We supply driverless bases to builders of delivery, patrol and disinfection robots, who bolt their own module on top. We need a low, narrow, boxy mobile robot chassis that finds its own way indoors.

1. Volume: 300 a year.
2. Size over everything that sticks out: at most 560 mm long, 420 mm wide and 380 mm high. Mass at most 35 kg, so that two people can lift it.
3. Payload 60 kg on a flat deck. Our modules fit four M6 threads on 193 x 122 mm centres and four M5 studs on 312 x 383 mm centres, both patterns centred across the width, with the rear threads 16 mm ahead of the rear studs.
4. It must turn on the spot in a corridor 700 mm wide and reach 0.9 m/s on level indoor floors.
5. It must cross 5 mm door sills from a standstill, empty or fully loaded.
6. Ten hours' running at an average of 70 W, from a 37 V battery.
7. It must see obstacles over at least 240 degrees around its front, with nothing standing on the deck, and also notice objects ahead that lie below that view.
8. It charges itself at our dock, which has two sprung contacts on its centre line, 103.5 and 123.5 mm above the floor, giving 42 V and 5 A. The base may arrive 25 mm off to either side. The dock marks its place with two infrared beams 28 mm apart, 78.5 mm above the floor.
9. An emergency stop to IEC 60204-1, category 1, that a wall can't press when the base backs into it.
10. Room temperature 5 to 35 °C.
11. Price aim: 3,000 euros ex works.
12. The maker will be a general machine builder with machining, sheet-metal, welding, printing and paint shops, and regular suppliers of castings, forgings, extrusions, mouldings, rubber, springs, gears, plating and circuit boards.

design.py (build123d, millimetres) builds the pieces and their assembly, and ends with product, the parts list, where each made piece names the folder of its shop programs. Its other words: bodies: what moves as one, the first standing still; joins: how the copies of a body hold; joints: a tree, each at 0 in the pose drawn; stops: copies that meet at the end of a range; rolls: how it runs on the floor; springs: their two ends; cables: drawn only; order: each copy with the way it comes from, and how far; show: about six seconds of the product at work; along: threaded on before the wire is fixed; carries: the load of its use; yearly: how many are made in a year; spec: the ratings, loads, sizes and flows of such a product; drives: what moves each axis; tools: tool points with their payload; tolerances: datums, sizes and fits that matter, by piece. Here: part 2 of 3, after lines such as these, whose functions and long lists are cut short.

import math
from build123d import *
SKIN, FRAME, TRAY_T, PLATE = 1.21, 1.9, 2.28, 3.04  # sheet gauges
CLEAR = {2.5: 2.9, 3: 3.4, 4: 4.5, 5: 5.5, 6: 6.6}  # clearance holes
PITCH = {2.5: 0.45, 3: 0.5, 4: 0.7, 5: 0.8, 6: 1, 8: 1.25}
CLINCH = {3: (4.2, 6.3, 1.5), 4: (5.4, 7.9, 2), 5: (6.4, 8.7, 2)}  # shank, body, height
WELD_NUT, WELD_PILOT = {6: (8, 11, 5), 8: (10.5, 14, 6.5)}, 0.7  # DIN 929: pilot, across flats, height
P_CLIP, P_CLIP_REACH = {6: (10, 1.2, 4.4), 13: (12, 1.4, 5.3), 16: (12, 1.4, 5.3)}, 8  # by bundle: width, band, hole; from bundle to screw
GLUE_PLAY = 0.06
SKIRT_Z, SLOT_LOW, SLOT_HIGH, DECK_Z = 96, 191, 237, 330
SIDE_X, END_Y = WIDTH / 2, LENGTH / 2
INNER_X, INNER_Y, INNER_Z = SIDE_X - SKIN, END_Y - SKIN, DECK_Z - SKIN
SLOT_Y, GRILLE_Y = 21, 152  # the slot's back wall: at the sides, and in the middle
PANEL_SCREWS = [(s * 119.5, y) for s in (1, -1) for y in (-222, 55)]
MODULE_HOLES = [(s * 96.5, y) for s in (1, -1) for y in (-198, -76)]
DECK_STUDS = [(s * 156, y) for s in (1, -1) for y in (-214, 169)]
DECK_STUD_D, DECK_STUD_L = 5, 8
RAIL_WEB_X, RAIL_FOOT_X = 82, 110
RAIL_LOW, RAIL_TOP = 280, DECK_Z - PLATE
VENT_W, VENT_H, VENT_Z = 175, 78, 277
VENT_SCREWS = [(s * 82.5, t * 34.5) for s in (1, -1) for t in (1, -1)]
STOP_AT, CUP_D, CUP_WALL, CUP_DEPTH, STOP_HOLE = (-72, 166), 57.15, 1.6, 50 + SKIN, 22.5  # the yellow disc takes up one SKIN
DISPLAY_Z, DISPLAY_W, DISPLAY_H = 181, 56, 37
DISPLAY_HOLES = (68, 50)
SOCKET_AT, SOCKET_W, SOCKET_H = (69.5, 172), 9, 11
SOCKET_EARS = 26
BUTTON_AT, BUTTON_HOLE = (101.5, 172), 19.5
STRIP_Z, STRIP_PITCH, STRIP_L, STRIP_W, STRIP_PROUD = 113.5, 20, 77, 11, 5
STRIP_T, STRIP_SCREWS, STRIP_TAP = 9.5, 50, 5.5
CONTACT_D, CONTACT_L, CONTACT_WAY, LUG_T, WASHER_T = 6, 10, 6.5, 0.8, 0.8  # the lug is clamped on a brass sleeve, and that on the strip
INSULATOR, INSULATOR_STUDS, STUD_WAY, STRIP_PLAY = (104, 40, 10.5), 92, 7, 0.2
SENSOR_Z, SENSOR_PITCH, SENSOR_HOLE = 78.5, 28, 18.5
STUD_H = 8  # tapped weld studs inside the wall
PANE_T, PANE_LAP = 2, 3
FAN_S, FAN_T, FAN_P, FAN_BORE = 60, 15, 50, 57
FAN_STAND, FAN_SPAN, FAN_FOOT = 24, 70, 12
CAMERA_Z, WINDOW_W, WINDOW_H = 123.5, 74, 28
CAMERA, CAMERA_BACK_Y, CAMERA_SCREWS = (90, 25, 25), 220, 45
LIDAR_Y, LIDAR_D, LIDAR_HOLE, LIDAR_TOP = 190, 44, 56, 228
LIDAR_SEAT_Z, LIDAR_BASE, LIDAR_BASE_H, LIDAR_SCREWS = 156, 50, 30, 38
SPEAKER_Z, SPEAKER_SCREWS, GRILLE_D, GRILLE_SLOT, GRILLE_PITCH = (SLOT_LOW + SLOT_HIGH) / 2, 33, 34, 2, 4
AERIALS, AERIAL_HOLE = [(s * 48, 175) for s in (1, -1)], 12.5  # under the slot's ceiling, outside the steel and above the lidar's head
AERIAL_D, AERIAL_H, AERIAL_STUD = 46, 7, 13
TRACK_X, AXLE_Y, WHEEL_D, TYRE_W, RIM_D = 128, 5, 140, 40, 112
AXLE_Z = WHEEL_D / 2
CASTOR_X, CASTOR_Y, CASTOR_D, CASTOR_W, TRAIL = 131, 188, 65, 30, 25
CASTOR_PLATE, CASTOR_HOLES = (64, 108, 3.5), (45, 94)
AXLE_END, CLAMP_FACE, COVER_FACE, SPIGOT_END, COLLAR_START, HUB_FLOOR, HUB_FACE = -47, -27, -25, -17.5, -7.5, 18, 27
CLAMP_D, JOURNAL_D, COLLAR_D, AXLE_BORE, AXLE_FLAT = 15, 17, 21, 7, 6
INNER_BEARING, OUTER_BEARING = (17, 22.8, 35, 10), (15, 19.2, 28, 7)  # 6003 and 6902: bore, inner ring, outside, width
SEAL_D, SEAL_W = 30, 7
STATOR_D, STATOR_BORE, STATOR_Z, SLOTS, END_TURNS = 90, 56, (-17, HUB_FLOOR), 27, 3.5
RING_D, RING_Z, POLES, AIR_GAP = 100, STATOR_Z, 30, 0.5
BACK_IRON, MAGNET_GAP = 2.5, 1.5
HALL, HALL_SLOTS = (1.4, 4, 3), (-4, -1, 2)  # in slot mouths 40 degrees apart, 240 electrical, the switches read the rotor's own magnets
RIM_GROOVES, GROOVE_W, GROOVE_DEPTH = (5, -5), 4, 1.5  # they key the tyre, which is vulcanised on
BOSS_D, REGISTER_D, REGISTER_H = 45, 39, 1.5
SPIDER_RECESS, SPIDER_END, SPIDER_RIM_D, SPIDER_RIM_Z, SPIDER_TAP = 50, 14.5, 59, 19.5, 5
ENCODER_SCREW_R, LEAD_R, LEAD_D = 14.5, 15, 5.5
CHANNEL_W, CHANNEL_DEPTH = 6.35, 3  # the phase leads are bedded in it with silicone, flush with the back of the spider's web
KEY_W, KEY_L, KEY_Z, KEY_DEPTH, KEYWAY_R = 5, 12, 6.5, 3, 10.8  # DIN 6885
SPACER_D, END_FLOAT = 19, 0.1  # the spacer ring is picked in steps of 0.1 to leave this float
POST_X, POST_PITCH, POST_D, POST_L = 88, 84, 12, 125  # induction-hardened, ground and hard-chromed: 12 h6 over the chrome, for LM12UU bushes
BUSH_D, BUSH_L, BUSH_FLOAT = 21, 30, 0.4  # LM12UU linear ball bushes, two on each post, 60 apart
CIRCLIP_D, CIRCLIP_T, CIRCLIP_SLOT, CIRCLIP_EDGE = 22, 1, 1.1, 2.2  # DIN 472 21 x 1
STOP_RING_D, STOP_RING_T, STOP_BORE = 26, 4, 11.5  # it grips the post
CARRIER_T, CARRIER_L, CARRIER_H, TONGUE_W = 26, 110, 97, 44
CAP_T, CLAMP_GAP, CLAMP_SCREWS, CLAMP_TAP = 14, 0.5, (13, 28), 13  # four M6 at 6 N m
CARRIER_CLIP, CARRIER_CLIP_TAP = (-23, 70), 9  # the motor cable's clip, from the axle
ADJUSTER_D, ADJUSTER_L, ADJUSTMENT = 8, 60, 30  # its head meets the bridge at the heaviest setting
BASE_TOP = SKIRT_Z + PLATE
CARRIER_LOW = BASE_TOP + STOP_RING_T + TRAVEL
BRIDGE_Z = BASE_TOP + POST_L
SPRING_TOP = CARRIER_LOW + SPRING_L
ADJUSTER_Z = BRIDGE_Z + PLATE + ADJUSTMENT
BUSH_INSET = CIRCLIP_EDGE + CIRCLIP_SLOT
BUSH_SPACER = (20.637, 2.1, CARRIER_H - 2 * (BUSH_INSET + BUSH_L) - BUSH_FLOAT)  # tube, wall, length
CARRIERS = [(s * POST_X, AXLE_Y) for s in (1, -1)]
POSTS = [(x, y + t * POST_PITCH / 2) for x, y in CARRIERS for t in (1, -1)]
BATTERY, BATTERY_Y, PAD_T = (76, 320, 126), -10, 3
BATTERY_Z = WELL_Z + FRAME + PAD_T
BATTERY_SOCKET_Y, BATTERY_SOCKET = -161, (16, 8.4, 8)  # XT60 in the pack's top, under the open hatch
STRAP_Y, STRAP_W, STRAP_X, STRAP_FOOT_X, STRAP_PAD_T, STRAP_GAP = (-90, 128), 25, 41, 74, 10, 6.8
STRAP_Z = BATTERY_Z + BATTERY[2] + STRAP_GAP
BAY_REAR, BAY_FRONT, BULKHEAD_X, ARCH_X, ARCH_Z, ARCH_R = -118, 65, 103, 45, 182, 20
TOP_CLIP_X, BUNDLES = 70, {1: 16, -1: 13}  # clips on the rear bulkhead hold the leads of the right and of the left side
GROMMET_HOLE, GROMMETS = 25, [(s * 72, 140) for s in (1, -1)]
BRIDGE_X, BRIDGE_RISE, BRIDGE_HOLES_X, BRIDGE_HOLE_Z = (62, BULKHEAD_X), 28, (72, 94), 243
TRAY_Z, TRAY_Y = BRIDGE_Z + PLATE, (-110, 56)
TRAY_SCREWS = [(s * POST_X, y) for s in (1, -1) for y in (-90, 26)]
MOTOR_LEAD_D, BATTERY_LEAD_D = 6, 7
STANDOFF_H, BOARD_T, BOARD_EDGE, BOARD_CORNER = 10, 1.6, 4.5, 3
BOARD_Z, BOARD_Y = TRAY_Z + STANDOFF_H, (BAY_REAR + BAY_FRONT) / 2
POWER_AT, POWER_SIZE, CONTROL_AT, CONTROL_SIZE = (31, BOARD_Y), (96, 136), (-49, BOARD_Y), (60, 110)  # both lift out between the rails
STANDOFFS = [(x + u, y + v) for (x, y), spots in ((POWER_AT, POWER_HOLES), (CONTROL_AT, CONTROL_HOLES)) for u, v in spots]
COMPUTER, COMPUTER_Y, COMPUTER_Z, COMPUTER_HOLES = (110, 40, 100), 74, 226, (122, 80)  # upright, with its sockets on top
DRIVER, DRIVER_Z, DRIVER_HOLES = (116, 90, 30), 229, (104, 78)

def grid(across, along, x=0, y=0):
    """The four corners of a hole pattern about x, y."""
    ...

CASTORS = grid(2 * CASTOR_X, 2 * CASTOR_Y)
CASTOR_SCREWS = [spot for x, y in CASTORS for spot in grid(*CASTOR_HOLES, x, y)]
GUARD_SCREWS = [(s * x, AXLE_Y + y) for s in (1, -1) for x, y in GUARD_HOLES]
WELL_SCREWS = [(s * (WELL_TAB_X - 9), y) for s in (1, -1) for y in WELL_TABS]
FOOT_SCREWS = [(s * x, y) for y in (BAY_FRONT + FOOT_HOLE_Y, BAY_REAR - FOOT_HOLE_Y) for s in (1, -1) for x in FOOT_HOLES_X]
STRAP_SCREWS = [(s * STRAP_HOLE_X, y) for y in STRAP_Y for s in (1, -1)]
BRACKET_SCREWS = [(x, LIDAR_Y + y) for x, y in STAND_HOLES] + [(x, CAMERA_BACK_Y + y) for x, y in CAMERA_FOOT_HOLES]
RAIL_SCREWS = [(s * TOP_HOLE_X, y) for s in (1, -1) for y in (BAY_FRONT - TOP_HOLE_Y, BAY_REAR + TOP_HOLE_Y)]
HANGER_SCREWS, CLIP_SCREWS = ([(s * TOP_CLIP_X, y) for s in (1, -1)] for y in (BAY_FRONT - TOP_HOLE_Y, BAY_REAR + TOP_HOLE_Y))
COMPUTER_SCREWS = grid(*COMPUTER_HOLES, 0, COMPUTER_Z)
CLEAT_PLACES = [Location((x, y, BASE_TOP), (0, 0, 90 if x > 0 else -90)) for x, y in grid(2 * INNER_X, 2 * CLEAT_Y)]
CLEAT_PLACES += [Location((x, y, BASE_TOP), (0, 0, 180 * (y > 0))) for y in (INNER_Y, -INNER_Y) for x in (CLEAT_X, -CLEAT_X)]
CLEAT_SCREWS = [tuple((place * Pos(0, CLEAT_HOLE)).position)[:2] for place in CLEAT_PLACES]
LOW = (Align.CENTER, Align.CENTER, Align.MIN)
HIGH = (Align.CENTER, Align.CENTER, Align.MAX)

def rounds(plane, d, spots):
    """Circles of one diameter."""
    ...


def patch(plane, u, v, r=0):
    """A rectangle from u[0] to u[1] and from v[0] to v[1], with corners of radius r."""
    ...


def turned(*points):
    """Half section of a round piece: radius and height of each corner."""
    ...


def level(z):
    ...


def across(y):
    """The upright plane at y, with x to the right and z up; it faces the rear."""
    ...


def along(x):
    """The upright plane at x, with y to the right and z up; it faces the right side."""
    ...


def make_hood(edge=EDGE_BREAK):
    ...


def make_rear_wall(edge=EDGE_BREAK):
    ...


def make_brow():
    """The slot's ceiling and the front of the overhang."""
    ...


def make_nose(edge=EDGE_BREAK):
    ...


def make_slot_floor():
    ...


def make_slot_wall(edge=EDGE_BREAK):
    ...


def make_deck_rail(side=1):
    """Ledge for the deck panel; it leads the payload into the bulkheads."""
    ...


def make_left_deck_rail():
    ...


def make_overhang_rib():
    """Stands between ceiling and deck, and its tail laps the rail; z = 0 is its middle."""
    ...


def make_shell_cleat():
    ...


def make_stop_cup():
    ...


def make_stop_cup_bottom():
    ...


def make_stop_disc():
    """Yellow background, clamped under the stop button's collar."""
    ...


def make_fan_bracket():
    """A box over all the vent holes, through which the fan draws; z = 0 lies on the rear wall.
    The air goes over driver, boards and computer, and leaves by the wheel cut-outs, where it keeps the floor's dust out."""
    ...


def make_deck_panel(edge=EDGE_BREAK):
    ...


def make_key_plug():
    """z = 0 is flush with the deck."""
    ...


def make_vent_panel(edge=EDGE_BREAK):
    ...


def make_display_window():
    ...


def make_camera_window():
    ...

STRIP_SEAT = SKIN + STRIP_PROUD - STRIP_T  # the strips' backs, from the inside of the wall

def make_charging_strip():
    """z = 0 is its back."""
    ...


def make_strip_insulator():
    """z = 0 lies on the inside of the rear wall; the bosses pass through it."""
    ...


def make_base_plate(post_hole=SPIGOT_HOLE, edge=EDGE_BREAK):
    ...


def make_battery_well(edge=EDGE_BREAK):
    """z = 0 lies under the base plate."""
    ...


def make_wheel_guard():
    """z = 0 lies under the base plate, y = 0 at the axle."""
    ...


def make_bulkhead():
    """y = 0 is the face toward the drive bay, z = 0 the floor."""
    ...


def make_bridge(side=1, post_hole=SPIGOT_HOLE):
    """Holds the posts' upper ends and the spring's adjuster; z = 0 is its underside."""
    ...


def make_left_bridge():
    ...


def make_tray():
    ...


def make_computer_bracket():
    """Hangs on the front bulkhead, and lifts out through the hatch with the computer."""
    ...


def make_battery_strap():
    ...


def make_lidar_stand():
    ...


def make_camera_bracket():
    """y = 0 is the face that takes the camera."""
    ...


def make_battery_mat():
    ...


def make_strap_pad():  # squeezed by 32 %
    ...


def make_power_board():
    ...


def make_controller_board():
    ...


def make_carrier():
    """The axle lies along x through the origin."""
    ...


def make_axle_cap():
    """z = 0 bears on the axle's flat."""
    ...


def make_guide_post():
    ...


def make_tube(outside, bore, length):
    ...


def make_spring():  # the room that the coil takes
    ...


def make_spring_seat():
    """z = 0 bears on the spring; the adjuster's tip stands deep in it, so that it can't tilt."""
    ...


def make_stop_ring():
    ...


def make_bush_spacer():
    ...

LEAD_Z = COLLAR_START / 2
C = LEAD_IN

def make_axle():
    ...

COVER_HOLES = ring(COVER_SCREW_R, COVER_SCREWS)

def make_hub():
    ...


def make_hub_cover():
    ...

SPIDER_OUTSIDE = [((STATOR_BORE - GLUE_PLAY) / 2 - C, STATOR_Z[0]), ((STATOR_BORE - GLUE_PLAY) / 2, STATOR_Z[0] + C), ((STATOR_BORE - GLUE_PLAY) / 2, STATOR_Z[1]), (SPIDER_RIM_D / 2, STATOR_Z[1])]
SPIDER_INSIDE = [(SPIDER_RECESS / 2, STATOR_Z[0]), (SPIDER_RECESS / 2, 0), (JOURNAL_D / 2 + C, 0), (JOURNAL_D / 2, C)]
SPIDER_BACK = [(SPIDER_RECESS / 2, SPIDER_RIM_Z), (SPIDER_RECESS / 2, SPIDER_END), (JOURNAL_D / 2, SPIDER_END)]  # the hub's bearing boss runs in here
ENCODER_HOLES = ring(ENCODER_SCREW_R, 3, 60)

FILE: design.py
def make_stator_spider():
    with BuildPart() as spider:
        revolve(turned(*SPIDER_OUTSIDE, (SPIDER_RIM_D / 2, SPIDER_RIM_Z), *SPIDER_BACK, *SPIDER_INSIDE[::-1]), Axis.Z)
        extrude(patch(Plane.XY, (0, KEYWAY_R), (-KEY_W / 2, KEY_W / 2)), SPIDER_END, mode=Mode.SUBTRACT)
        extrude(rounds(Plane.XY, LEAD_D, [(LEAD_R, 0)]), SPIDER_END, mode=Mode.SUBTRACT)  # way for the phase leads
        with BuildSketch(level(SPIDER_RIM_Z)):
            with Locations((2 * LEAD_R, 0)):
                SlotCenterToCenter(2 * LEAD_R, CHANNEL_W)
        extrude(amount=SPIDER_END - CHANNEL_DEPTH - SPIDER_RIM_Z, mode=Mode.SUBTRACT)
        extrude(rounds(Plane.XY, 2.5, ENCODER_HOLES), SPIDER_TAP, mode=Mode.SUBTRACT)  # M2.5
        extrude(rounds(Plane.XY, 2.05, ENCODER_HOLES), SPIDER_TAP + 1.5, mode=Mode.SUBTRACT)
    return spider.part


def make_tyre():
    bore, shoulder = RIM_D / 2, WHEEL_D / 2 - 3
    with BuildPart() as tyre:
        with BuildSketch(Plane.XZ) as section:
            with BuildLine():
                Polyline((shoulder, -TYRE_W / 2), (bore, -TYRE_W / 2), (bore, TYRE_W / 2 - C), (bore - C, TYRE_W / 2), (shoulder, TYRE_W / 2))
                ThreePointArc((shoulder, TYRE_W / 2), (WHEEL_D / 2, 0), (shoulder, -TYRE_W / 2))
            make_face()
            fillet(section.vertices().group_by(Axis.X)[-1], 2)
            with Locations(*[(bore - GROOVE_DEPTH / 2, z) for z in RIM_GROOVES]):
                Rectangle(GROOVE_DEPTH, GROOVE_W)
        revolve(axis=Axis.Z)
    return tyre.part


# ================================================================ bought: motor parts and bearings
YOKE_R, SHOE_R, TOOTH_W = STATOR_BORE / 2 + 2.5, STATOR_D / 2 - 1.5, 4
HALL_PLACES = [Rot(0, 0, (k + 0.5) * 360 / SLOTS) * Pos(SHOE_R + HALL[0] / 2, 0, STATOR_Z[1]) for k in HALL_SLOTS]


def make_stator_stack():
    with BuildPart() as stack:
        with BuildSketch(level(STATOR_Z[0])):
            Circle(STATOR_D / 2)
            Circle(SHOE_R, mode=Mode.SUBTRACT)
            with PolarLocations(SHOE_R, SLOTS, 180 / SLOTS):
                Rectangle(6, 2, mode=Mode.SUBTRACT)  # slot mouths
            with PolarLocations((YOKE_R + SHOE_R) / 2, SLOTS):
                Rectangle(SHOE_R - YOKE_R + 1, TOOTH_W)
            Circle(YOKE_R)
            Circle(STATOR_BORE / 2, mode=Mode.SUBTRACT)
        extrude(amount=STATOR_Z[1] - STATOR_Z[0])
        with Locations(*HALL_PLACES):
            Box(2 * HALL[0], *HALL[1:], align=HIGH, mode=Mode.SUBTRACT)
    return stack.part


def make_hall_switch():
    with BuildPart() as switch:
        Box(*HALL, align=HIGH)
    return switch.part


def make_stator_winding():
    with BuildPart() as winding:
        with BuildSketch(level(STATOR_Z[0] - END_TURNS)):
            Circle(SHOE_R - 0.5)
            Circle(YOKE_R + 0.3, mode=Mode.SUBTRACT)
            with PolarLocations(SHOE_R - 3, SLOTS, 180 / SLOTS):
                Rectangle(12, 1, mode=Mode.SUBTRACT)  # between the coils
        extrude(amount=STATOR_Z[1] - STATOR_Z[0] + 2 * END_TURNS)
        with BuildSketch(level(STATOR_Z[0])):
            with PolarLocations((YOKE_R + SHOE_R) / 2, SLOTS):
                Rectangle(SHOE_R - YOKE_R + 1, TOOTH_W)
        extrude(amount=STATOR_Z[1] - STATOR_Z[0], mode=Mode.SUBTRACT)
    return winding.part


def make_magnet_ring():
    with BuildPart() as rotor:
        with BuildSketch(level(RING_Z[0])):
            Circle(RING_D / 2 - BACK_IRON + 0.1)
            with PolarLocations(RING_D / 2 - 3, POLES):
                Rectangle(6, MAGNET_GAP, mode=Mode.SUBTRACT)  # between the magnets
            Circle(STATOR_D / 2 + AIR_GAP, mode=Mode.SUBTRACT)
        extrude(amount=RING_Z[1] - RING_Z[0])
        with Locations((0, 0, RING_Z[0])):
            add(make_tube(RING_D - GLUE_PLAY, RING_D - 2 * BACK_IRON, RING_Z[1] - RING_Z[0]))  # back iron
    return rotor.part


def make_encoder_board():
    with BuildPart() as board:
        Cylinder(SPIDER_RECESS / 2 - 1, BOARD_T, align=HIGH)
        Hole(COLLAR_D / 2 + 0.5)
        with Locations(*ENCODER_HOLES):
            Hole(CLEAR[2.5] / 2)
        with Locations((LEAD_R - 2, 0)):
            Box(LEAD_D + 4, LEAD_D, 2 * BOARD_T, mode=Mode.SUBTRACT)
        with Locations((-REGISTER_D / 2 - 2, 0, -BOARD_T)):
            Box(3, 4, 1.2, align=HIGH)  # the counting chip; it needs no set angle to the rotor
    return board.part


def make_encoder_ring():
    return make_tube(REGISTER_D + 8, REGISTER_D, 4)


def make_inner_ring(size):
    return make_tube(size[1], size[0], size[3])  # its balls, which hold it endwise, are left out


def make_outer_ring(size):
    with BuildPart() as race:
        add(make_tube(size[2], size[1] + 0.5, size[3]))
        chamfer(race.edges().filter_by(GeomType.CIRCLE).group_by(SortBy.RADIUS)[-1], 0.3)
    return race.part


def make_shaft_seal():
    r, h = JOURNAL_D / 2, (SEAL_D - JOURNAL_D) / 2
    case = [(0.93, 0), (1, 0.1), (1, 0.9), (0.93, 1), (0.76, 1), (0.72, 0.95), (0.72, 0.28)]
    lip = [(0.3, 0.28), (0.25, 0.42), (0.3, 0.56), (0.36, 0.88), (0.3, 0.95), (0.23, 0.95), (0, 0.72), (0.2, 0.28), (0.22, 0)]
    with BuildPart() as seal:
        revolve(turned(*[(r + a * h, b * SEAL_W) for a, b in case + lip]), Axis.Z)
    return seal.part


def make_key():
    with BuildPart() as key:
        with BuildSketch():
            SlotOverall(KEY_L, KEY_W)
        extrude(amount=KEY_W)
    return key.part


def make_bush():
    span, groove, root, seal = 23, 1.3, 20, 0.6
    with BuildPart() as bush:
        Cylinder(BUSH_D / 2, BUSH_L, align=LOW)
        chamfer(bush.edges().filter_by(GeomType.CIRCLE), 0.4)
        for z in ((BUSH_L - span) / 2, (BUSH_L + span) / 2 - groove):
            revolve(patch(Plane.XZ, (root / 2, BUSH_D), (z, z + groove)), Axis.Z, mode=Mode.SUBTRACT)
        with Locations((0, 0, 0), (0, 0, BUSH_L - seal)):  # the wipers lie a little inside the sleeve
            Cylinder(8.7, seal, align=LOW, mode=Mode.SUBTRACT)
        Hole(POST_D / 2)  # LM12UU: 12 0/-0.009 between the balls
    return bush.part


def make_circlip():
    outer, lug, width, hole, gap = CIRCLIP_D / 2, 4.2, 2.4, 2, 5
    reach, aside = outer - lug + hole, gap / 2 + hole
    turn = math.asin(aside / reach)
    with BuildPart() as clip:
        with BuildSketch() as plan:
            Circle(outer + width)
            with Locations((0, -0.2 * width)):
                Circle(outer - 0.8 * width, mode=Mode.SUBTRACT)
            with Locations(Rot(0, 0, math.degrees(turn))), Locations((-gap / 4, -outer)):
                Rectangle(2 * hole + gap / 2, 2 * lug)
            mirror(about=Plane.YZ)
            Circle(outer, mode=Mode.INTERSECT)
            Rectangle(gap, 2 * outer, align=(Align.CENTER, Align.MAX), mode=Mode.SUBTRACT)
            fillet(plan.vertices(), 0.2 * width)
            with Locations(*[(s * aside, -reach * math.cos(turn)) for s in (1, -1)]):
                Circle(hole / 2, mode=Mode.SUBTRACT)  # for the pliers
        extrude(amount=CIRCLIP_T)
    return clip.part


# ================================================================ bought: castor; z = 0 is the plate's top, the wheel trails at +y
FORK_D, FORK_T, LEG_X, LEG_Y, CROWN_Z, KINGPIN_D = 55, 2.5, 23, 42, (-15, -5), 12
CASTOR_AXLE_Z = CASTOR_D / 2 - SKIRT_Z


def make_castor_plate():
    with BuildPart() as plate:
        Box(*CASTOR_PLATE, align=HIGH)
        fillet(plate.edges().filter_by(Axis.Z), 6)
        with Locations(*grid(*CASTOR_HOLES)):
            Hole(CLEAR[5] / 2)
        Cylinder(FORK_D / 2 - 2, -CROWN_Z[1], align=HIGH)  # upper race
        Cylinder(KINGPIN_D / 2, 1 - CROWN_Z[0], align=HIGH)
        with Locations((0, 0, CROWN_Z[0] - 0.1)):
            Cylinder(KINGPIN_D, 4, align=HIGH)  # lower race
    return plate.part


def make_castor_fork():
    foot, lip = CASTOR_AXLE_Z - 10, CROWN_Z[0] - 10
    with BuildPart() as fork:
        with BuildSketch(level(CROWN_Z[0])):
            Circle(FORK_D / 2)
            Rectangle(2 * LEG_X, LEG_Y, align=(Align.CENTER, Align.MIN))
            Circle(FORK_D / 2 - FORK_T, mode=Mode.SUBTRACT)
            Rectangle(2 * (LEG_X - FORK_T), LEG_Y, align=(Align.CENTER, Align.MIN), mode=Mode.SUBTRACT)
        extrude(amount=foot - CROWN_Z[0])
        with BuildSketch(Plane.YZ):  # the skirt is cut away at 45 degrees
            Polygon((-FORK_D / 2 - 1, lip + 1), (-FORK_D / 2 - 1, foot - 1), (lip - foot + 1 - FORK_D / 2, foot - 1), align=None)
        extrude(amount=FORK_D, both=True, mode=Mode.SUBTRACT)
        with Locations((0, 0, CROWN_Z[0])):
            Cylinder(FORK_D / 2 + 0.7, CROWN_Z[1] - CROWN_Z[0], align=LOW)
            Box(2 * LEG_X, LEG_Y, FORK_T, align=(Align.CENTER, Align.MIN, Align.MIN))  # the crown's flat tail closes the legs' top
            Hole(KINGPIN_D / 2 + 0.05)
        with Locations(Location((0, TRAIL, CASTOR_AXLE_Z), (0, 90, 0))):  # axle bolt and nut
            Cylinder(3, 2 * LEG_X + 12)
        with BuildSketch(along(LEG_X), along(-LEG_X - 5)):
            with Locations((TRAIL, CASTOR_AXLE_Z)):
                RegularPolygon(5, 6, major_radius=False)
        extrude(amount=5)
    return fork.part


def make_castor_wheel():
    with BuildPart() as wheel:
        Cylinder(CASTOR_D / 2, CASTOR_W)
        fillet(wheel.edges().filter_by(GeomType.CIRCLE), CASTOR_W / 2 - 0.5)
        Cylinder(8, 2 * (LEG_X - FORK_T) - 0.4)
        Hole(3.05)
    return wheel.part


# ================================================================ bought: electrics. Panel parts seat at z = 0 and face +z
STOP_D, STOP_RISE, STOP_COLLAR, STOP_TRAVEL, STOP_NECK, STOP_DEEP = 29, 39, 11, 5, 13, 47
BUTTON_D, BUTTON_H, BUTTON_TRAVEL, BUTTON_DEEP, BUTTON_THREAD = 22, 3, 2.5, 30, 19
SENSOR_THREAD, SENSOR_DEEP = 18, 24


def make_stop_body():
    with BuildPart() as body:
        Cylinder(STOP_D / 2 + 0.5, STOP_COLLAR, align=LOW)
        fillet(body.edges().group_by(Axis.Z)[-1], 1)
        Cylinder(11, STOP_NECK, align=HIGH)
        with Locations((0, 0, STOP_COLLAR)):
            Cylinder(12.1, STOP_TRAVEL + 1, align=HIGH, mode=Mode.SUBTRACT)
    return body.part


def make_stop_head():
    with BuildPart() as head:
        with Locations((0, 0, STOP_RISE)):
            Cylinder(STOP_D / 2, 9, align=HIGH)
            fillet(head.edges().group_by(Axis.Z)[-1], 2)
    return head.part


def make_stop_stem():
    with BuildPart() as stem:
        with Locations((0, 0, STOP_RISE - 9)):
            Cylinder(STOP_D / 2 - 0.5, STOP_RISE - 9 - STOP_COLLAR - STOP_TRAVEL, align=HIGH)
            Cylinder(12, STOP_RISE - 8 - STOP_COLLAR, align=HIGH)
    return stem.part


def make_stop_contacts():
    with BuildPart() as contacts:
        with Locations((0, 0, -STOP_NECK)):
            Box(STOP_D, STOP_D, 6, align=HIGH)
            fillet(contacts.edges().filter_by(Axis.Z), 2)
            with GridLocations(10, 0, 2, 1):
                Box(9.7, 38, STOP_DEEP - STOP_NECK, align=HIGH)
        with Locations((0, 0, -STOP_DEEP)), GridLocations(10, 28, 2, 2):
            Cylinder(3, 3, align=LOW, mode=Mode.SUBTRACT)  # terminal screws
        with Locations((0, 0, 8 - STOP_DEEP)), GridLocations(10, 38, 2, 2):
            Box(4.5, 12, 4.5, mode=Mode.SUBTRACT)  # wire entries
    return contacts.part


def make_ring_nut(thread, outside, height):
    with BuildPart() as nut:
        Cylinder(outside / 2, height, align=LOW)
        with PolarLocations(outside / 2, 12):
            Cylinder(0.04 * outside, height, align=LOW, mode=Mode.SUBTRACT)
        Hole(thread / 2)
    return nut.part


def make_button_body():
    with BuildPart() as body:
        Cylinder(BUTTON_D / 2, BUTTON_H, align=LOW)
        chamfer(body.edges().sort_by(Axis.Z)[-1], 0.6)
        Cylinder(BUTTON_THREAD / 2, 16, align=HIGH)
        Cylinder(BUTTON_THREAD / 2 - 1, BUTTON_DEEP, align=HIGH)
        with Locations((0, 0, -BUTTON_DEEP)), GridLocations(5, 0, 2, 1):
            Box(0.5, 2.8, 7, align=HIGH)  # tags
        with Locations((0, 0, BUTTON_H)):
            Cylinder(BUTTON_THREAD / 2 - 0.9, BUTTON_H + BUTTON_TRAVEL, align=HIGH, mode=Mode.SUBTRACT)
    return body.part


def make_button_cap():
    with BuildPart() as cap:
        Cylinder(BUTTON_THREAD / 2 - 1, BUTTON_H, align=LOW)
    return cap.part


def make_dock_sensor():
    with BuildPart() as sensor:
        Cylinder(10.5, 2.5, align=LOW)
        fillet(sensor.edges().sort_by(Axis.Z)[-1], 1.2)
        Cylinder(SENSOR_THREAD / 2, SENSOR_DEEP - 6, align=HIGH)
        Cylinder(6, SENSOR_DEEP, align=HIGH)
        Cylinder(7.25, 2.5, align=LOW, mode=Mode.SUBTRACT)  # the face lies back in the bezel
        Cylinder(6.5, 1, align=LOW)
    return sensor.part


def make_charge_socket():
    """z = 0 is the outside of the wall."""
    with BuildPart() as socket:
        Box(SOCKET_W, SOCKET_H, 16, align=HIGH)
        with Locations((0, 0, -SKIN - STUD_H)):
            Box(SOCKET_W, SOCKET_EARS + 8, 2, align=HIGH)  # ears
        with GridLocations(0, SOCKET_EARS, 1, 2):
            Hole(CLEAR[3] / 2)
        with Locations((0, 0.6, 0)):  # takes a 5.5 x 2.5 barrel plug, IEC 60130-10
            Cylinder(3.1, 10, align=HIGH, mode=Mode.SUBTRACT)
        with Locations((0, 0.6, -10)):
            Cylinder(1.2, 8, align=LOW)
        with Locations((0, 0, -16)), GridLocations(4, 0, 2, 1):
            Box(0.5, 2.5, 5, align=HIGH)
    return socket.part


def make_display():
    """z = 0 is the board's front."""
    with BuildPart() as display:
        Box(DISPLAY_HOLES[0] + 7, DISPLAY_HOLES[1] + 7, BOARD_T, align=HIGH)
        with Locations(*grid(*DISPLAY_HOLES)):
            Hole(CLEAR[3] / 2)
        Box(DISPLAY_W + 3, DISPLAY_H + 4, STUD_H - PANE_T - 1, align=LOW)
        with Locations((-16, 0, -BOARD_T)):
            Box(6, 13, 7, align=HIGH)  # keyed socket
    return display.part


def make_fan_frame():
    with BuildPart() as frame:
        Box(FAN_S, FAN_S, FAN_T, align=LOW)
        fillet(frame.edges().filter_by(Axis.Z), 4)
        Hole(FAN_BORE / 2)
        Cylinder(14.5, 2.4, align=LOW)
        with PolarLocations(21.5, 3, -90):
            Box(16, 3.8, 2.4, align=LOW)
        with Locations(*grid(FAN_P, FAN_P)):
            Hole(CLEAR[3] / 2)
    return frame.part


def make_fan_rotor():
    with BuildPart() as rotor:
        with Locations((0, 0, 2.6)):
            Cylinder(14.5, FAN_T - 3, align=LOW)
        with PolarLocations(20, 7), Locations((0, 0, FAN_T / 2 + 1)):
            Box(14, 13, 0.9, rotation=(42, 0, 0))
    return rotor.part


def make_loudspeaker():
    """z = 0 is the flange's front."""
    with BuildPart() as speaker:
        Box(40, 40, 1, align=HIGH)
        fillet(speaker.edges().filter_by(Axis.Z), 3)
        revolve(turned((0, -18), (14, -18), (14, -9), (17.5, -1), (17.5, 1.2), (16.5, 1.2), (16.5, 0), (0, 0)), Axis.Z)
        revolve(turned((0, 0), (0, -3), (5, -5), (14, 0)), Axis.Z, mode=Mode.SUBTRACT)  # cone
        with Locations(*grid(SPEAKER_SCREWS, SPEAKER_SCREWS)):
            Hole(1.6)
    return speaker.part


def make_lidar_base():
    with BuildPart() as base:
        Box(LIDAR_BASE, LIDAR_BASE, LIDAR_BASE_H, align=LOW)
        fillet(base.edges().filter_by(Axis.Z), 6)
        Cylinder(LIDAR_HOLE / 2 - 3, LIDAR_BASE_H + 3, align=LOW)
        Cylinder(6, LIDAR_BASE_H + 18, align=LOW)  # spindle
        extrude(rounds(Plane.XY, 3, grid(LIDAR_SCREWS, LIDAR_SCREWS)), 6, mode=Mode.SUBTRACT)
        extrude(patch(along(LIDAR_BASE / 2), (-8, 8), (8, 20)), -6, mode=Mode.SUBTRACT)  # socket
    return base.part


def make_lidar_head():
    low, top = LIDAR_BASE_H + 3.2, LIDAR_TOP - LIDAR_SEAT_Z
    with BuildPart() as head:
        with Locations((0, 0, low)):
            Cylinder(LIDAR_D / 2, top - low, align=LOW)
            fillet(head.edges().sort_by(Axis.Z)[-1], 3)
            Cylinder(6.05, 15, align=LOW, mode=Mode.SUBTRACT)
        extrude(rounds(across(LIDAR_D / 2 - 3), 9, [(-6, top - 11), (6, top - 11)]), -3, mode=Mode.SUBTRACT)  # lenses
    return head.part


def make_depth_camera():
    """z = 0 is its back."""
    with BuildPart() as camera:
        with BuildSketch():
            SlotOverall(*CAMERA[:2])
        extrude(amount=CAMERA[2])
        extrude(rounds(level(CAMERA[2]), 9, [(-25, 0), (0, 0), (25, 0)]), -1, mode=Mode.SUBTRACT)
        extrude(rounds(Plane.XY, 3, [(s * CAMERA_SCREWS / 2, 0) for s in (1, -1)]), 6, mode=Mode.SUBTRACT)
    return camera.part


def make_aerial():
    """z = 0 lies under the slot's ceiling."""
    with BuildPart() as aerial:
        Cylinder(AERIAL_D / 2, AERIAL_H, align=HIGH)
        fillet(aerial.edges().sort_by(Axis.Z)[0], 5)
        Cylinder(6, AERIAL_STUD, align=LOW)
    return aerial.part


def make_battery():
    with BuildPart() as battery:
        Box(*BATTERY, align=LOW)
        fillet(battery.edges(), 4)
        with BuildSketch(level(BATTERY[2])) as socket:
            with Locations((0, BATTERY_SOCKET_Y - BATTERY_Y)):
                Rectangle(*BATTERY_SOCKET[:2])
            chamfer(socket.vertices().group_by(Axis.X)[0], 2.5)  # its key
        extrude(amount=-BATTERY_SOCKET[2], mode=Mode.SUBTRACT)
    return battery.part


COMPUTER_PORTS = {"lidar": (40, 16, 13), "supply": (23, 9, 9), "right aerial": (10, 9, 9), "sound": (-1, 7, 7), "left aerial": (-12, 9, 9),
                  "controller": (-27, 14, 7), "camera": (-44, 14, 7)}  # x, width, thickness
PORT_Y, PORT_DEPTH, EAR_T = 20, 6, 1.5


def make_computer():
    """y = 0 is its back."""
    w, d, h = COMPUTER
    from_back = (Align.CENTER, Align.MIN, Align.CENTER)
    with BuildPart() as computer:
        Box(w, d, h, align=from_back)
        Box(COMPUTER_HOLES[0] + 12, EAR_T, h, align=from_back)  # ears
        extrude(rounds(Plane.XZ, CLEAR[4], grid(*COMPUTER_HOLES)), -EAR_T, mode=Mode.SUBTRACT)
        with Locations((0, d - 8, 0)), GridLocations(8, 0, 13, 1):
            Box(5, 8, h, align=from_back, mode=Mode.SUBTRACT)  # fins
        for x, wide, thick in COMPUTER_PORTS.values():
            with Locations((x, PORT_Y, h / 2)):
                Box(wide, thick, PORT_DEPTH, align=HIGH, mode=Mode.SUBTRACT)
    return computer.part


def make_motor_driver():
    """z = 0 is its base."""
    w, h, d = DRIVER
    with BuildPart() as driver:
        Box(w, h, 3, align=LOW)
        with Locations(*grid(*DRIVER_HOLES)):
            Hole(CLEAR[4] / 2)
        Box(w - 24, h - 4, d, align=LOW)
        with Locations((0, 0, d)), GridLocations(8, 0, 10, 1):
            Box(4.5, h, 6, align=HIGH, mode=Mode.SUBTRACT)  # fins
        with Locations((0, 0, 3)), GridLocations(w - 14, 0, 2, 1):
            Box(10, 56, 18, align=LOW)  # keyed terminal blocks: motors below; supply, quick stop and CAN on top
    return driver.part


GROMMET_D, GROMMET_GROOVE, GROMMET_FLANGE = 31, 2, 2


def make_grommet(bore):
    """The sheet reaches down from z = 0."""
    with BuildPart() as grommet:
        with Locations((0, 0, GROMMET_FLANGE / 2), (0, 0, -GROMMET_GROOVE - GROMMET_FLANGE / 2)):
            Cylinder(GROMMET_D / 2, GROMMET_FLANGE)
        fillet(grommet.edges(), 0.4 * GROMMET_FLANGE)
        Cylinder(GROMMET_HOLE / 2, GROMMET_GROOVE, align=HIGH)
        Hole(bore / 2)
        fillet(grommet.edges().filter_by(GeomType.CIRCLE).filter_by(lambda edge: abs(edge.radius - bore / 2) < 0.01), 0.2 * GROMMET_FLANGE)
    return grommet.part


def p_clip_grip(d):
    """Height of a P-clip's two legs."""
    return 2 * P_CLIP[d][1] + 0.2


def p_clip_reach(d):
    """From a P-clip's bundle to its screw."""
    return d / 2 + P_CLIP_REACH


def make_p_clip(d):
    """It lies on z = 0; the bundle runs along y, and the screw stands at +x."""
    wide, t, hole = P_CLIP[d]
    end, r, knee = p_clip_reach(d) + wide / 2, (d + t) / 2, 1 + t / 2
    middle, upper = r + t / 2, p_clip_grip(d) - t / 2
    fall = math.degrees(math.asin((middle - upper - knee) / (r + knee)))
    knee_x = (r + knee) * math.cos(math.radians(fall))
    with BuildPart() as clip:
        with BuildLine(Plane.XZ) as band:
            Line((end, t / 2), (0, t / 2))
            CenterArc((0, middle), r, -90, -270 - fall)
            CenterArc((knee_x, upper + knee), knee, 180 - fall, 90 + fall)
            Line((knee_x, upper), (end, upper))
        sweep(patch(along(end), (-wide / 2, wide / 2), (0, t)), band.line)
        extrude(rounds(Plane.XY, hole, [(p_clip_reach(d), 0)]), p_clip_grip(d), mode=Mode.SUBTRACT)
        fillet(clip.edges().filter_by(Axis.Z).group_by(Axis.X)[-1], 0.4 * wide)
    return clip.part


def make_ring_terminal():
    with BuildPart() as terminal:
        Cylinder(3.3, LUG_T, align=LOW)
        with Locations((3.5, 0)):
            Box(7, 3.4, LUG_T, align=LOW)
        Hole(1.6)
        extrude(rounds(along(5.5), 4.8, [(0, 2.4)]), 10.5)
    return terminal.part


# ================================================================ bought: fasteners
def hexagon(z, af):
    with BuildSketch(level(z)) as socket:
        RegularPolygon(af / 2, 6, major_radius=False)
    return socket.sketch


def shank(d, length):
    return [(0, -length), (0.38 * d, -length), (d / 2, 0.12 * d - length)]


def make_cap_screw(d, length):  # ISO 4762
    head, key = {3: (5.5, 2.5), 5: (8.5, 4), 6: (10, 5), 8: (13, 6)}[d]
    with BuildPart() as screw:
        revolve(turned(*shank(d, length), (d / 2, 0), (head / 2, 0), (head / 2, 0.9 * d), (0.45 * head, d), (0, d)), Axis.Z)
        extrude(hexagon(d, key), -0.55 * d, mode=Mode.SUBTRACT)
    return screw.part


def make_button_screw(d, length):  # ISO 7380
    head, high, key = {2.5: (4.7, 1.4, 1.5), 3: (5.7, 1.65, 2), 4: (7.6, 2.2, 2.5), 5: (9.5, 2.75, 3), 6: (10.5, 3.3, 4)}[d]
    with BuildPart() as screw:
        with BuildSketch(Plane.XZ):
            with BuildLine():
                Polyline((0.62 * key, high), (0, high), *shank(d, length), (d / 2, 0), (head / 2, 0), (head / 2, 0.15 * high))
                RadiusArc((head / 2, 0.15 * high), (0.62 * key, high), -0.6 * head)
            make_face()
        revolve(axis=Axis.Z)
        extrude(hexagon(high, key), -0.6 * high, mode=Mode.SUBTRACT)
    return screw.part


def make_flanged_screw():  # ISO 7380-2 M6 x 10
    with BuildPart() as screw:
        add(make_button_screw(6, 10))
        Cylinder(6.8, 1.2, align=LOW)
    return screw.part


def make_countersunk_screw(length):  # ISO 10642 M3
    with BuildPart() as screw:
        revolve(turned(*shank(3, length), (1.5, -1.86), (3.36, 0), (0, 0)), Axis.Z)
        extrude(hexagon(0, 2), -1.3, mode=Mode.SUBTRACT)
    return screw.part


def make_clinch_nut(d):
    neck, body, high = CLINCH[d]
    with BuildPart() as nut:
        Cylinder(body / 2, high, align=LOW)
        Cylinder(neck / 2, 0.9, align=HIGH)
        Hole(d / 2)
    return nut.part


def make_weld_nut(d):
    pilot, flats, high = WELD_NUT[d]
    with BuildPart() as nut:
        extrude(hexagon(0, flats), high - WELD_PILOT)
        Cylinder(pilot / 2, WELD_PILOT, align=HIGH)
        Hole(d / 2)
    return nut.part


def make_spring_washer():  # DIN 127 B M3, pressed flat
    with BuildPart() as washer:
        add(make_tube(6.2, 3.6, WASHER_T))
        with Locations(Location((3.1, 0, WASHER_T / 2), (30, 0, 0))):
            Box(3.1, 0.25, 4 * WASHER_T, mode=Mode.SUBTRACT)  # the split
    return washer.part


def make_deck_stud():
    """Self-clinching M5 stud for the top module; z = 0 is the hood's underside."""
    with BuildPart() as stud:
        Cylinder(DECK_STUD_D / 2, DECK_STUD_L, align=LOW)  # its flush head is left out
        chamfer(stud.edges().sort_by(Axis.Z)[-1], 0.6)
    return stud.part

def make_tapped_stud():  # ISO 13918 IT
    with BuildPart() as stud:
        Cylinder(3.25, 1, align=LOW)
        Cylinder(2.5, STUD_H, align=LOW)
        with Locations((0, 0, STUD_H)):
            Cylinder(1.5, STUD_H - 1.5, align=HIGH, mode=Mode.SUBTRACT)
    return stud.part


# ================================================================ places
UP, DOWN, FRONT, REAR, RIGHT, LEFT = (0, 0, 1), (0, 0, -1), (0, 1, 0), (0, -1, 0), (1, 0, 0), (-1, 0, 0)


def flat(spots, z, way=UP):
    """Places at height z whose own z points up or down."""
    return [Location((x, y, z), (0 if way == UP else 180, 0, 0)) for x, y in spots]


def upright(spots, y, way=REAR):
    """Places at x, z in the plane y whose own z points to the rear or the front."""
    return [Location((x, y, z), (90 if way == REAR else -90, 0, 0)) for x, z in spots]


WHEELS = [Plane((s * TRACK_X, AXLE_Y, AXLE_Z), DOWN, (s, 0, 0)).location for s in (1, -1)]
MOTOR_CLIPS = [Plane((s * (POST_X - CARRIER_T / 2), AXLE_Y + CARRIER_CLIP[0], AXLE_Z + CARRIER_CLIP[1]), REAR, (-s, 0, 0)).location for s in (1, -1)]
TOP_CLIPS = [Location((x, y, RAIL_LOW), (0, 0, 180 * (x < 0))) for x, y in CLIP_SCREWS]
CARRIER_TOP = CARRIER_LOW + CARRIER_H
BUSH_LEVELS = (CARRIER_LOW + BUSH_INSET, CARRIER_LOW + BUSH_INSET + BUSH_L + BUSH_SPACER[2])
CIRCLIP_LEVELS = (CARRIER_LOW + BUSH_INSET - CIRCLIP_T, CARRIER_TOP - BUSH_INSET)
CASTOR_PLACES = [Location((x, y, SKIRT_Z), (0, 0, 180 * (y > 0))) for x, y in CASTORS]
BULKHEADS = [Location((0, BAY_FRONT, 0)), Location((0, BAY_REAR, 0), (0, 0, 180))]
RIB_Z = (SLOT_HIGH + SKIN + INNER_Z) / 2
STOP_Y = CUP_DEPTH - END_Y
STOP_SEAT_Y = STOP_Y - SKIN  # the button sits on the yellow disc
STRIPS = [(0, STRIP_Z + s * STRIP_PITCH / 2) for s in (1, -1)]
SENSORS = [(s * SENSOR_PITCH / 2, SENSOR_Z) for s in (1, -1)]
VENT_NUTS = [(x, VENT_Z + z) for x, z in VENT_SCREWS]
FAN_SCREWS = grid(FAN_P, FAN_P, 0, VENT_Z)
FAN_Y = FAN_STAND - INNER_Y
DISPLAY_STUDS = grid(*DISPLAY_HOLES, 0, DISPLAY_Z)
SOCKET_STUDS = [(SOCKET_AT[0], SOCKET_AT[1] + s * SOCKET_EARS / 2) for s in (1, -1)]
STRIP_STUDS = [(s * INSULATOR_STUDS / 2, STRIP_Z) for s in (1, -1)]
STRIP_BACK_Y = -INNER_Y - STRIP_SEAT
LUG_SEAT_Y = STRIP_BACK_Y + CONTACT_L
STUD_Y, INSULATOR_Y = STUD_H - INNER_Y, INSULATOR[2] - INNER_Y
SPEAKER_NUTS = grid(SPEAKER_SCREWS, SPEAKER_SCREWS, 0, SPEAKER_Z)
SPEAKER_Y = GRILLE_Y - SKIN - CLINCH[3][2]
BRIDGE_SCREWS = [(s * x, BRIDGE_HOLE_Z) for s in (1, -1) for x in BRIDGE_HOLES_X]
DRIVER_SCREWS = grid(*DRIVER_HOLES, 0, DRIVER_Z)
NUTS_ON_TOP = CASTOR_SCREWS + GUARD_SCREWS + WELL_SCREWS
NUTS_BELOW = FOOT_SCREWS + STRAP_SCREWS + BRACKET_SCREWS

if __name__ == "__main__":
    m3_nut, m4_nut, m5_nut, m6_nut = *(make_clinch_nut(d) for d in (3, 4, 5)), make_weld_nut(6)
    m3x4, m3x6, m3x8, m3x12, m3x16, m3x20 = (make_button_screw(3, length) for length in (4, 6, 8, 12, 16, 20))
    m4x8, m4x10, m5x8 = make_button_screw(4, 8), make_button_screw(4, 10), make_button_screw(5, 8)
    cleat, rib, guard, bulkhead, strap, strap_pad = make_shell_cleat(), make_overhang_rib(), make_wheel_guard(), make_bulkhead(), make_battery_strap(), make_strap_pad()
    post, stop_ring, carrier, cap, bush, bush_spacer, circlip = make_guide_post(), make_stop_ring(), make_carrier(), make_axle_cap(), make_bush(), make_bush_spacer(), make_circlip()
    spring, seat, adjuster, adjuster_nut = make_spring(), make_spring_seat(), make_cap_screw(ADJUSTER_D, ADJUSTER_L), make_weld_nut(ADJUSTER_D)
    axle, spider, hub, cover, tyre = make_axle(), make_stator_spider(), make_hub(), make_hub_cover(), make_tyre()
    stack, winding, hall, magnets, key, seal = make_stator_stack(), make_stator_winding(), make_hall_switch(), make_magnet_ring(), make_key(), make_shaft_seal()
    encoder, encoder_ring, encoder_screw, cover_screw = make_encoder_board(), make_encoder_ring(), make_button_screw(2.5, 5), make_countersunk_screw(12)
    lead_bush, spacer = make_tube(LEAD_D + 0.2, LEAD_D - 0.7, 6), make_tube(SPACER_D, OUTER_BEARING[0] + 0.1, HUB_FLOOR - SPIDER_END - END_FLOAT)
    inboard, outboard = ((make_inner_ring(size), make_outer_ring(size)) for size in (INNER_BEARING, OUTER_BEARING))
    castor_plate, castor_fork, castor_wheel, castor_screw = make_castor_plate(), make_castor_fork(), make_castor_wheel(), make_cap_screw(5, 10)
    strip, sensor, sensor_nut, terminal = make_charging_strip(), make_dock_sensor(), make_ring_nut(SENSOR_THREAD, 23, 4), make_ring_terminal()
    deck_stud, tapped_stud, standoff, key_plug = make_deck_stud(), make_tapped_stud(), make_tube(CLINCH[3][0], 3, STANDOFF_H), make_key_plug()
    post_screw, clamp_screw, deck_screw = make_flanged_screw(), make_cap_screw(6, 25), make_countersunk_screw(8)
    motor_grommet, motor_clip, cable_seal = make_grommet(MOTOR_LEAD_D), make_p_clip(MOTOR_LEAD_D), make_tube(AXLE_BORE + 0.2, MOTOR_LEAD_D, 10)
    contact, washer, aerial, aerial_nut = make_tube(CONTACT_D, 3.2, CONTACT_L), make_spring_washer(), make_aerial(), make_ring_nut(12, 18, 4)
    stop_place, button_place = upright([STOP_AT], STOP_SEAT_Y)[0], upright([BUTTON_AT], -END_Y)[0]

    assembly = Compound(children=[
        Pos(0, 0, SKIRT_Z) * make_base_plate(),  # Base plate-1
        *[at * m5_nut for at in flat(NUTS_ON_TOP, BASE_TOP) + flat(NUTS_BELOW, SKIRT_Z, DOWN)],  # Base nut
        *[at * castor_plate for at in CASTOR_PLACES],  # Castor plate
        *[at * castor_fork for at in CASTOR_PLACES],  # Castor fork
        *[at * Location((0, TRAIL, CASTOR_AXLE_Z), (0, 90, 0)) * castor_wheel for at in CASTOR_PLACES],  # Castor wheel
        *[at * castor_screw for at in flat(CASTOR_SCREWS, SKIRT_Z - CASTOR_PLATE[2], DOWN)],  # Castor screw
        *[Location((0, AXLE_Y, SKIRT_Z), (0, 0, turn)) * guard for turn in (0, 180)],  # Wheel guard
        *[at * m5x8 for at in flat(GUARD_SCREWS, SKIRT_Z - FRAME, DOWN)],  # Guard screw
        Pos(0, 0, SKIRT_Z) * make_battery_well(),  # Battery well-1
        *[at * m5x8 for at in flat(WELL_SCREWS, SKIRT_Z - FRAME, DOWN)],  # Well screw
        Pos(0, BATTERY_Y, BATTERY_Z - PAD_T) * make_battery_mat(),  # Battery mat-1
        Pos(0, BATTERY_Y, BATTERY_Z) * make_battery(),  # Battery-1
        *[Pos(0, y, BASE_TOP) * strap for y in STRAP_Y],  # Battery strap
        *[Pos(0, y, STRAP_Z - STRAP_PAD_T) * strap_pad for y in STRAP_Y],  # Strap pad
        *[at * m5x8 for at in flat(STRAP_SCREWS, BASE_TOP + FRAME)],  # Strap screw

        *[at * post for at in flat(POSTS, BASE_TOP + POST_L / 2)],  # Guide post
        *[at * post_screw for at in flat(POSTS, SKIRT_Z, DOWN) + flat(POSTS, TRAY_Z)],  # Post screw
        *[at * stop_ring for at in flat(POSTS, BASE_TOP) + flat(POSTS, BRIDGE_Z - STOP_RING_T)],  # Stop ring
        *[at * spring for at in flat(CARRIERS, CARRIER_LOW)],  # Spring
        *[at * seat for at in flat(CARRIERS, SPRING_TOP)],  # Spring seat
        *[at * adjuster for at in flat(CARRIERS, ADJUSTER_Z)],  # Adjuster screw
        *[at * adjuster_nut for at in flat(CARRIERS, BRIDGE_Z, DOWN)],  # Adjuster nut
        *[at * carrier for at in flat(CARRIERS, AXLE_Z)],  # Carrier
        *[Pos(x, y, z) * bush for x, y in POSTS for z in BUSH_LEVELS],  # Guide bush
        *[at * bush_spacer for at in flat(POSTS, BUSH_LEVELS[0] + BUSH_L)],  # Bush spacer
        *[Pos(x, y, z) * circlip for x, y in POSTS for z in CIRCLIP_LEVELS],  # Circlip
        *[at * Pos(-p_clip_reach(MOTOR_LEAD_D), 0) * motor_clip for at in MOTOR_CLIPS],  # Motor cable clip
        *[at * Pos(0, 0, p_clip_grip(MOTOR_LEAD_D)) * m4x10 for at in MOTOR_CLIPS],  # Motor clip screw
        *[at * cap for at in flat(CARRIERS, AXLE_Z - AXLE_FLAT)],  # Axle cap
        *[at * clamp_screw for spot in CARRIERS for at in flat(grid(*CLAMP_SCREWS, *spot), AXLE_Z - AXLE_FLAT - CAP_T, DOWN)],  # Clamp screw

        *[at * axle for at in WHEELS],  # Axle
        *[at * Location((JOURNAL_D / 2 - KEY_DEPTH, 0, KEY_Z), (0, 90, 0)) * key for at in WHEELS],  # Key
        *[at * spot * lead_bush for at in WHEELS for spot in (Location((AXLE_BORE / 2 + 0.5, 0, LEAD_Z), (0, 90, 0)), Pos(LEAD_R, 0, 1))],  # Lead bush
        *[at * Pos(0, 0, AXLE_END + 1) * cable_seal for at in WHEELS],  # Cable seal
        *[at * spider for at in WHEELS],  # Stator spider
        *[at * stack for at in WHEELS],  # Stator stack
        *[at * winding for at in WHEELS],  # Stator winding
        *[at * spot * hall for at in WHEELS for spot in HALL_PLACES],  # Hall switch
        *[at * encoder for at in WHEELS],  # Encoder board
        *[at * spot * encoder_screw for at in WHEELS for spot in flat(ENCODER_HOLES, -BOARD_T, DOWN)],  # Encoder screw
        *[at * Pos(0, 0, SPIGOT_END) * inboard[0] for at in WHEELS],  # Inboard bearing inner ring
        *[at * Pos(0, 0, SPIGOT_END) * inboard[1] for at in WHEELS],  # Inboard bearing outer ring
        *[at * Pos(0, 0, SPIDER_END) * spacer for at in WHEELS],  # Bearing spacer
        *[at * Pos(0, 0, HUB_FLOOR) * outboard[0] for at in WHEELS],  # Outboard bearing inner ring
        *[at * Pos(0, 0, HUB_FLOOR) * outboard[1] for at in WHEELS],  # Outboard bearing outer ring
        *[at * hub for at in WHEELS],  # Hub
        *[at * magnets for at in WHEELS],  # Magnet ring
        *[at * tyre for at in WHEELS],  # Tyre
        *[at * cover for at in WHEELS],  # Hub cover
        *[at * Pos(0, 0, COLLAR_START) * encoder_ring for at in WHEELS],  # Encoder ring
        *[at * Pos(0, 0, COVER_FACE) * seal for at in WHEELS],  # Shaft seal
        *[at * spot * cover_screw for at in WHEELS for spot in flat(COVER_HOLES, COVER_FACE + 0.04, DOWN)],  # Cover screw

        Pos(0, 0, BRIDGE_Z) * make_bridge(),  # Right bridge-1
        Pos(0, 0, BRIDGE_Z) * make_left_bridge(),  # Left bridge-1
        *[at * m5_nut for at in upright(BRIDGE_SCREWS, BAY_FRONT - PLATE) + upright(BRIDGE_SCREWS, BAY_REAR + PLATE, FRONT) + flat(TRAY_SCREWS, BRIDGE_Z, DOWN)],  # Bridge nut
        *[at * bulkhead for at in BULKHEADS],  # Bulkhead
        *[at * m5_nut for at in flat(RAIL_SCREWS + HANGER_SCREWS + CLIP_SCREWS, RAIL_LOW - FRAME, DOWN)],  # Bulkhead nut
        *[at * m5x8 for at in flat(FOOT_SCREWS, BASE_TOP + FRAME)],  # Foot screw
        *[at * m5x8 for at in upright(BRIDGE_SCREWS, BAY_FRONT + FRAME, FRONT) + upright(BRIDGE_SCREWS, BAY_REAR - FRAME)],  # Bridge screw
        *[at * motor_grommet for at in upright(GROMMETS, BAY_REAR, FRONT)],  # Motor grommet
        TOP_CLIPS[0] * Pos(-p_clip_reach(BUNDLES[1]), 0) * make_p_clip(BUNDLES[1]),  # Right lead clip-1
        TOP_CLIPS[1] * Pos(-p_clip_reach(BUNDLES[-1]), 0) * make_p_clip(BUNDLES[-1]),  # Left lead clip-1
        *[at * m5x8 for at in flat(CLIP_SCREWS, RAIL_LOW + p_clip_grip(BUNDLES[1]))],  # Lead clip screw
        upright([(0, DRIVER_Z)], BAY_REAR - FRAME)[0] * make_motor_driver(),  # Motor driver-1
        *[at * m4_nut for at in upright(DRIVER_SCREWS, BAY_REAR, FRONT)],  # Driver nut
        *[at * m4x8 for at in upright(DRIVER_SCREWS, BAY_REAR - FRAME - 3)],  # Driver screw
        Pos(0, 0, TRAY_Z) * make_tray(),  # Tray-1
        *[at * m5x8 for at in flat(TRAY_SCREWS, TRAY_Z + TRAY_T)],  # Tray screw
        *[at * standoff for at in flat(STANDOFFS, TRAY_Z)],  # Standoff
        Pos(*POWER_AT, BOARD_Z) * make_power_board(),  # Power board-1
        Pos(*CONTROL_AT, BOARD_Z) * make_controller_board(),  # Controller board-1
        *[at * m3x6 for at in flat(STANDOFFS, BOARD_Z + BOARD_T)],  # Board screw
        Location() * make_computer_bracket(),  # Computer bracket-1
        *[at * m5x8 for at in flat(HANGER_SCREWS, RAIL_LOW + TRAY_T)],  # Computer bracket screw
        Pos(0, COMPUTER_Y, COMPUTER_Z) * make_computer(),  # Computer-1
        *[at * m4_nut for at in upright(COMPUTER_SCREWS, COMPUTER_Y - TRAY_T)],  # Computer nut
        *[at * m4x8 for at in upright(COMPUTER_SCREWS, COMPUTER_Y + EAR_T, FRONT)],  # Computer screw

        *[at * aerial for at in flat(AERIALS, SLOT_HIGH)],  # Aerial
        *[at * aerial_nut for at in flat(AERIALS, SLOT_HIGH + SKIN)],  # Aerial nut
        Pos(0, LIDAR_Y, BASE_TOP) * make_lidar_stand(),  # Lidar stand-1
        Pos(0, LIDAR_Y, LIDAR_SEAT_Z) * make_lidar_base(),  # Lidar base-1
        Pos(0, LIDAR_Y, LIDAR_SEAT_Z) * make_lidar_head(),  # Lidar head-1
        *[at * m3x6 for at in flat(grid(LIDAR_SCREWS, LIDAR_SCREWS, 0, LIDAR_Y), LIDAR_SEAT_Z - FRAME, DOWN)],  # Lidar screw
        Pos(0, CAMERA_BACK_Y, BASE_TOP) * make_camera_bracket(),  # Camera bracket-1
        upright([(0, CAMERA_Z)], CAMERA_BACK_Y, FRONT)[0] * make_depth_camera(),  # Depth camera-1
        *[at * m3x6 for at in upright([(s * CAMERA_SCREWS / 2, CAMERA_Z) for s in (1, -1)], CAMERA_BACK_Y - FRAME)],  # Camera screw
        *[at * m5x8 for at in flat(BRACKET_SCREWS, BASE_TOP + FRAME)],  # Bracket screw

        Location() * make_hood(),  # Hood-1
        Location() * make_rear_wall(),  # Rear wall-1
        Location() * make_brow(),  # Brow-1
        Location() * make_nose(),  # Nose-1
        Location() * make_slot_floor(),  # Slot floor-1
        Location() * make_slot_wall(),  # Slot wall-1
        Location() * make_deck_rail(),  # Right deck rail-1
        Location() * make_left_deck_rail(),  # Left deck rail-1
        *[Location((s * RAIL_WEB_X, 0, RIB_Z), (0, 180 * (s < 0), 0)) * rib for s in (1, -1)],  # Overhang rib
        *[at * m3_nut for at in flat(PANEL_SCREWS, RAIL_TOP - FRAME, DOWN)],  # Deck nut
        *[at * m6_nut for at in flat(MODULE_HOLES, RAIL_TOP - FRAME, DOWN)],  # Module nut
        *[at * m5x8 for at in flat(RAIL_SCREWS, RAIL_LOW + FRAME)],  # Rail screw
        *[at * cleat for at in CLEAT_PLACES],  # Shell cleat
        *[at * m5_nut for at in flat(CLEAT_SCREWS, BASE_TOP + FRAME)],  # Cleat nut
        *[at * m5x8 for at in flat(CLEAT_SCREWS, SKIRT_Z, DOWN)],  # Shell screw
        *[at * deck_stud for at in flat(DECK_STUDS, INNER_Z)],  # Deck stud
        Pos(0, 0, DECK_Z) * make_deck_panel(),  # Deck panel-1
        *[at * deck_screw for at in flat(PANEL_SCREWS, DECK_Z - 0.04)],  # Deck screw
        *[at * key_plug for at in flat(CARRIERS, DECK_Z)],  # Key plug
        upright([(0, VENT_Z)], -END_Y)[0] * make_vent_panel(),  # Vent panel-1
        *[at * m3_nut for at in upright(VENT_NUTS, -INNER_Y, FRONT)],  # Vent nut
        *[at * m3x6 for at in upright(VENT_NUTS, -END_Y - SKIN)],  # Vent screw
        upright([(0, VENT_Z)], -INNER_Y, FRONT)[0] * make_fan_bracket(),  # Fan bracket-1
        *[at * m3_nut for at in upright(FAN_SCREWS, FAN_Y - SKIN)],  # Fan nut
        upright([(0, VENT_Z)], FAN_Y + FAN_T)[0] * make_fan_frame(),  # Fan frame-1
        upright([(0, VENT_Z)], FAN_Y + FAN_T)[0] * make_fan_rotor(),  # Fan rotor-1
        *[at * m3x20 for at in upright(FAN_SCREWS, FAN_Y + FAN_T, FRONT)],  # Fan screw
        upright([STOP_AT], -INNER_Y, FRONT)[0] * make_stop_cup(),  # Stop cup-1
        upright([STOP_AT], STOP_Y, FRONT)[0] * make_stop_cup_bottom(),  # Stop cup bottom-1
        upright([STOP_AT], STOP_Y)[0] * make_stop_disc(),  # Stop disc-1
        stop_place * make_stop_body(),  # Stop button body-1
        stop_place * make_stop_stem(),  # Stop button stem-1
        stop_place * make_stop_head(),  # Stop button head-1
        stop_place * make_stop_contacts(),  # Stop button contacts-1
        upright([STOP_AT], STOP_Y + FRAME, FRONT)[0] * make_ring_nut(22, 29, 6),  # Stop button nut-1
        button_place * make_button_body(),  # Power button body-1
        button_place * make_button_cap(),  # Power button cap-1
        upright([BUTTON_AT], -INNER_Y, FRONT)[0] * make_ring_nut(BUTTON_THREAD, 24, 4),  # Power button nut-1
        *[at * tapped_stud for at in upright(DISPLAY_STUDS + SOCKET_STUDS + STRIP_STUDS, -INNER_Y, FRONT)],  # Wall stud
        upright([(0, DISPLAY_Z)], -INNER_Y, FRONT)[0] * make_display_window(),  # Display window-1
        upright([(0, DISPLAY_Z)], STUD_Y)[0] * make_display(),  # Display-1
        *[at * m3x6 for at in upright(DISPLAY_STUDS, STUD_Y + BOARD_T, FRONT)],  # Display screw
        upright([SOCKET_AT], -END_Y)[0] * make_charge_socket(),  # Charge socket-1
        *[at * m3x6 for at in upright(SOCKET_STUDS, STUD_Y + 2, FRONT)],  # Socket screw
        upright([(0, STRIP_Z)], -INNER_Y)[0] * make_strip_insulator(),  # Strip insulator-1
        *[at * m3x8 for at in upright(STRIP_STUDS, INSULATOR_Y, FRONT)],  # Insulator screw
        *[at * strip for at in upright(STRIPS, STRIP_BACK_Y)],  # Charging strip
        *[at * m3x12 for at in upright(grid(STRIP_SCREWS, STRIP_PITCH, 0, STRIP_Z), INSULATOR_Y, FRONT)],  # Strip screw
        *[at * contact for at in upright(STRIPS, STRIP_BACK_Y, FRONT)],  # Contact sleeve
        *[at * terminal for at in upright(STRIPS, LUG_SEAT_Y, FRONT)],  # Ring terminal
        *[at * Rot(0, 0, 180) * washer for at in upright(STRIPS, LUG_SEAT_Y + LUG_T, FRONT)],  # Terminal washer
        *[at * m3x16 for at in upright(STRIPS, LUG_SEAT_Y + LUG_T + WASHER_T, FRONT)],  # Terminal screw
        *[at * sensor for at in upright(SENSORS, -END_Y)],  # Dock sensor
        *[at * sensor_nut for at in upright(SENSORS, -INNER_Y, FRONT)],  # Dock sensor nut
        upright([(0, CAMERA_Z)], INNER_Y)[0] * make_camera_window(),  # Camera window-1
        *[at * m3_nut for at in upright(SPEAKER_NUTS, GRILLE_Y - SKIN)],  # Speaker nut
        upright([(0, SPEAKER_Z)], SPEAKER_Y, FRONT)[0] * make_loudspeaker(),  # Loudspeaker-1
        *[at * m3x4 for at in upright(SPEAKER_NUTS, SPEAKER_Y - 1)],  # Speaker screw
    ])

# ================================================================ product
WHITE, BLACK, ZINC = "#f1f3f3 paint", "#2e2e2e paint", "zinc steel"


def made(folder, material, finish, **more):
    return {"folder": folder, "material": material, "finish": finish, **more}


def unit(name, material, finish, grams, **more):
    return {"bought": name, "material": material, "finish": finish, "grams": grams, **more}


def thread(male, d, start, end, x=0, y=0, pitch=None):
    return {"male": male, "d": d, "pitch": pitch or PITCH[d], "from": [x, y, start], "to": [x, y, end]}
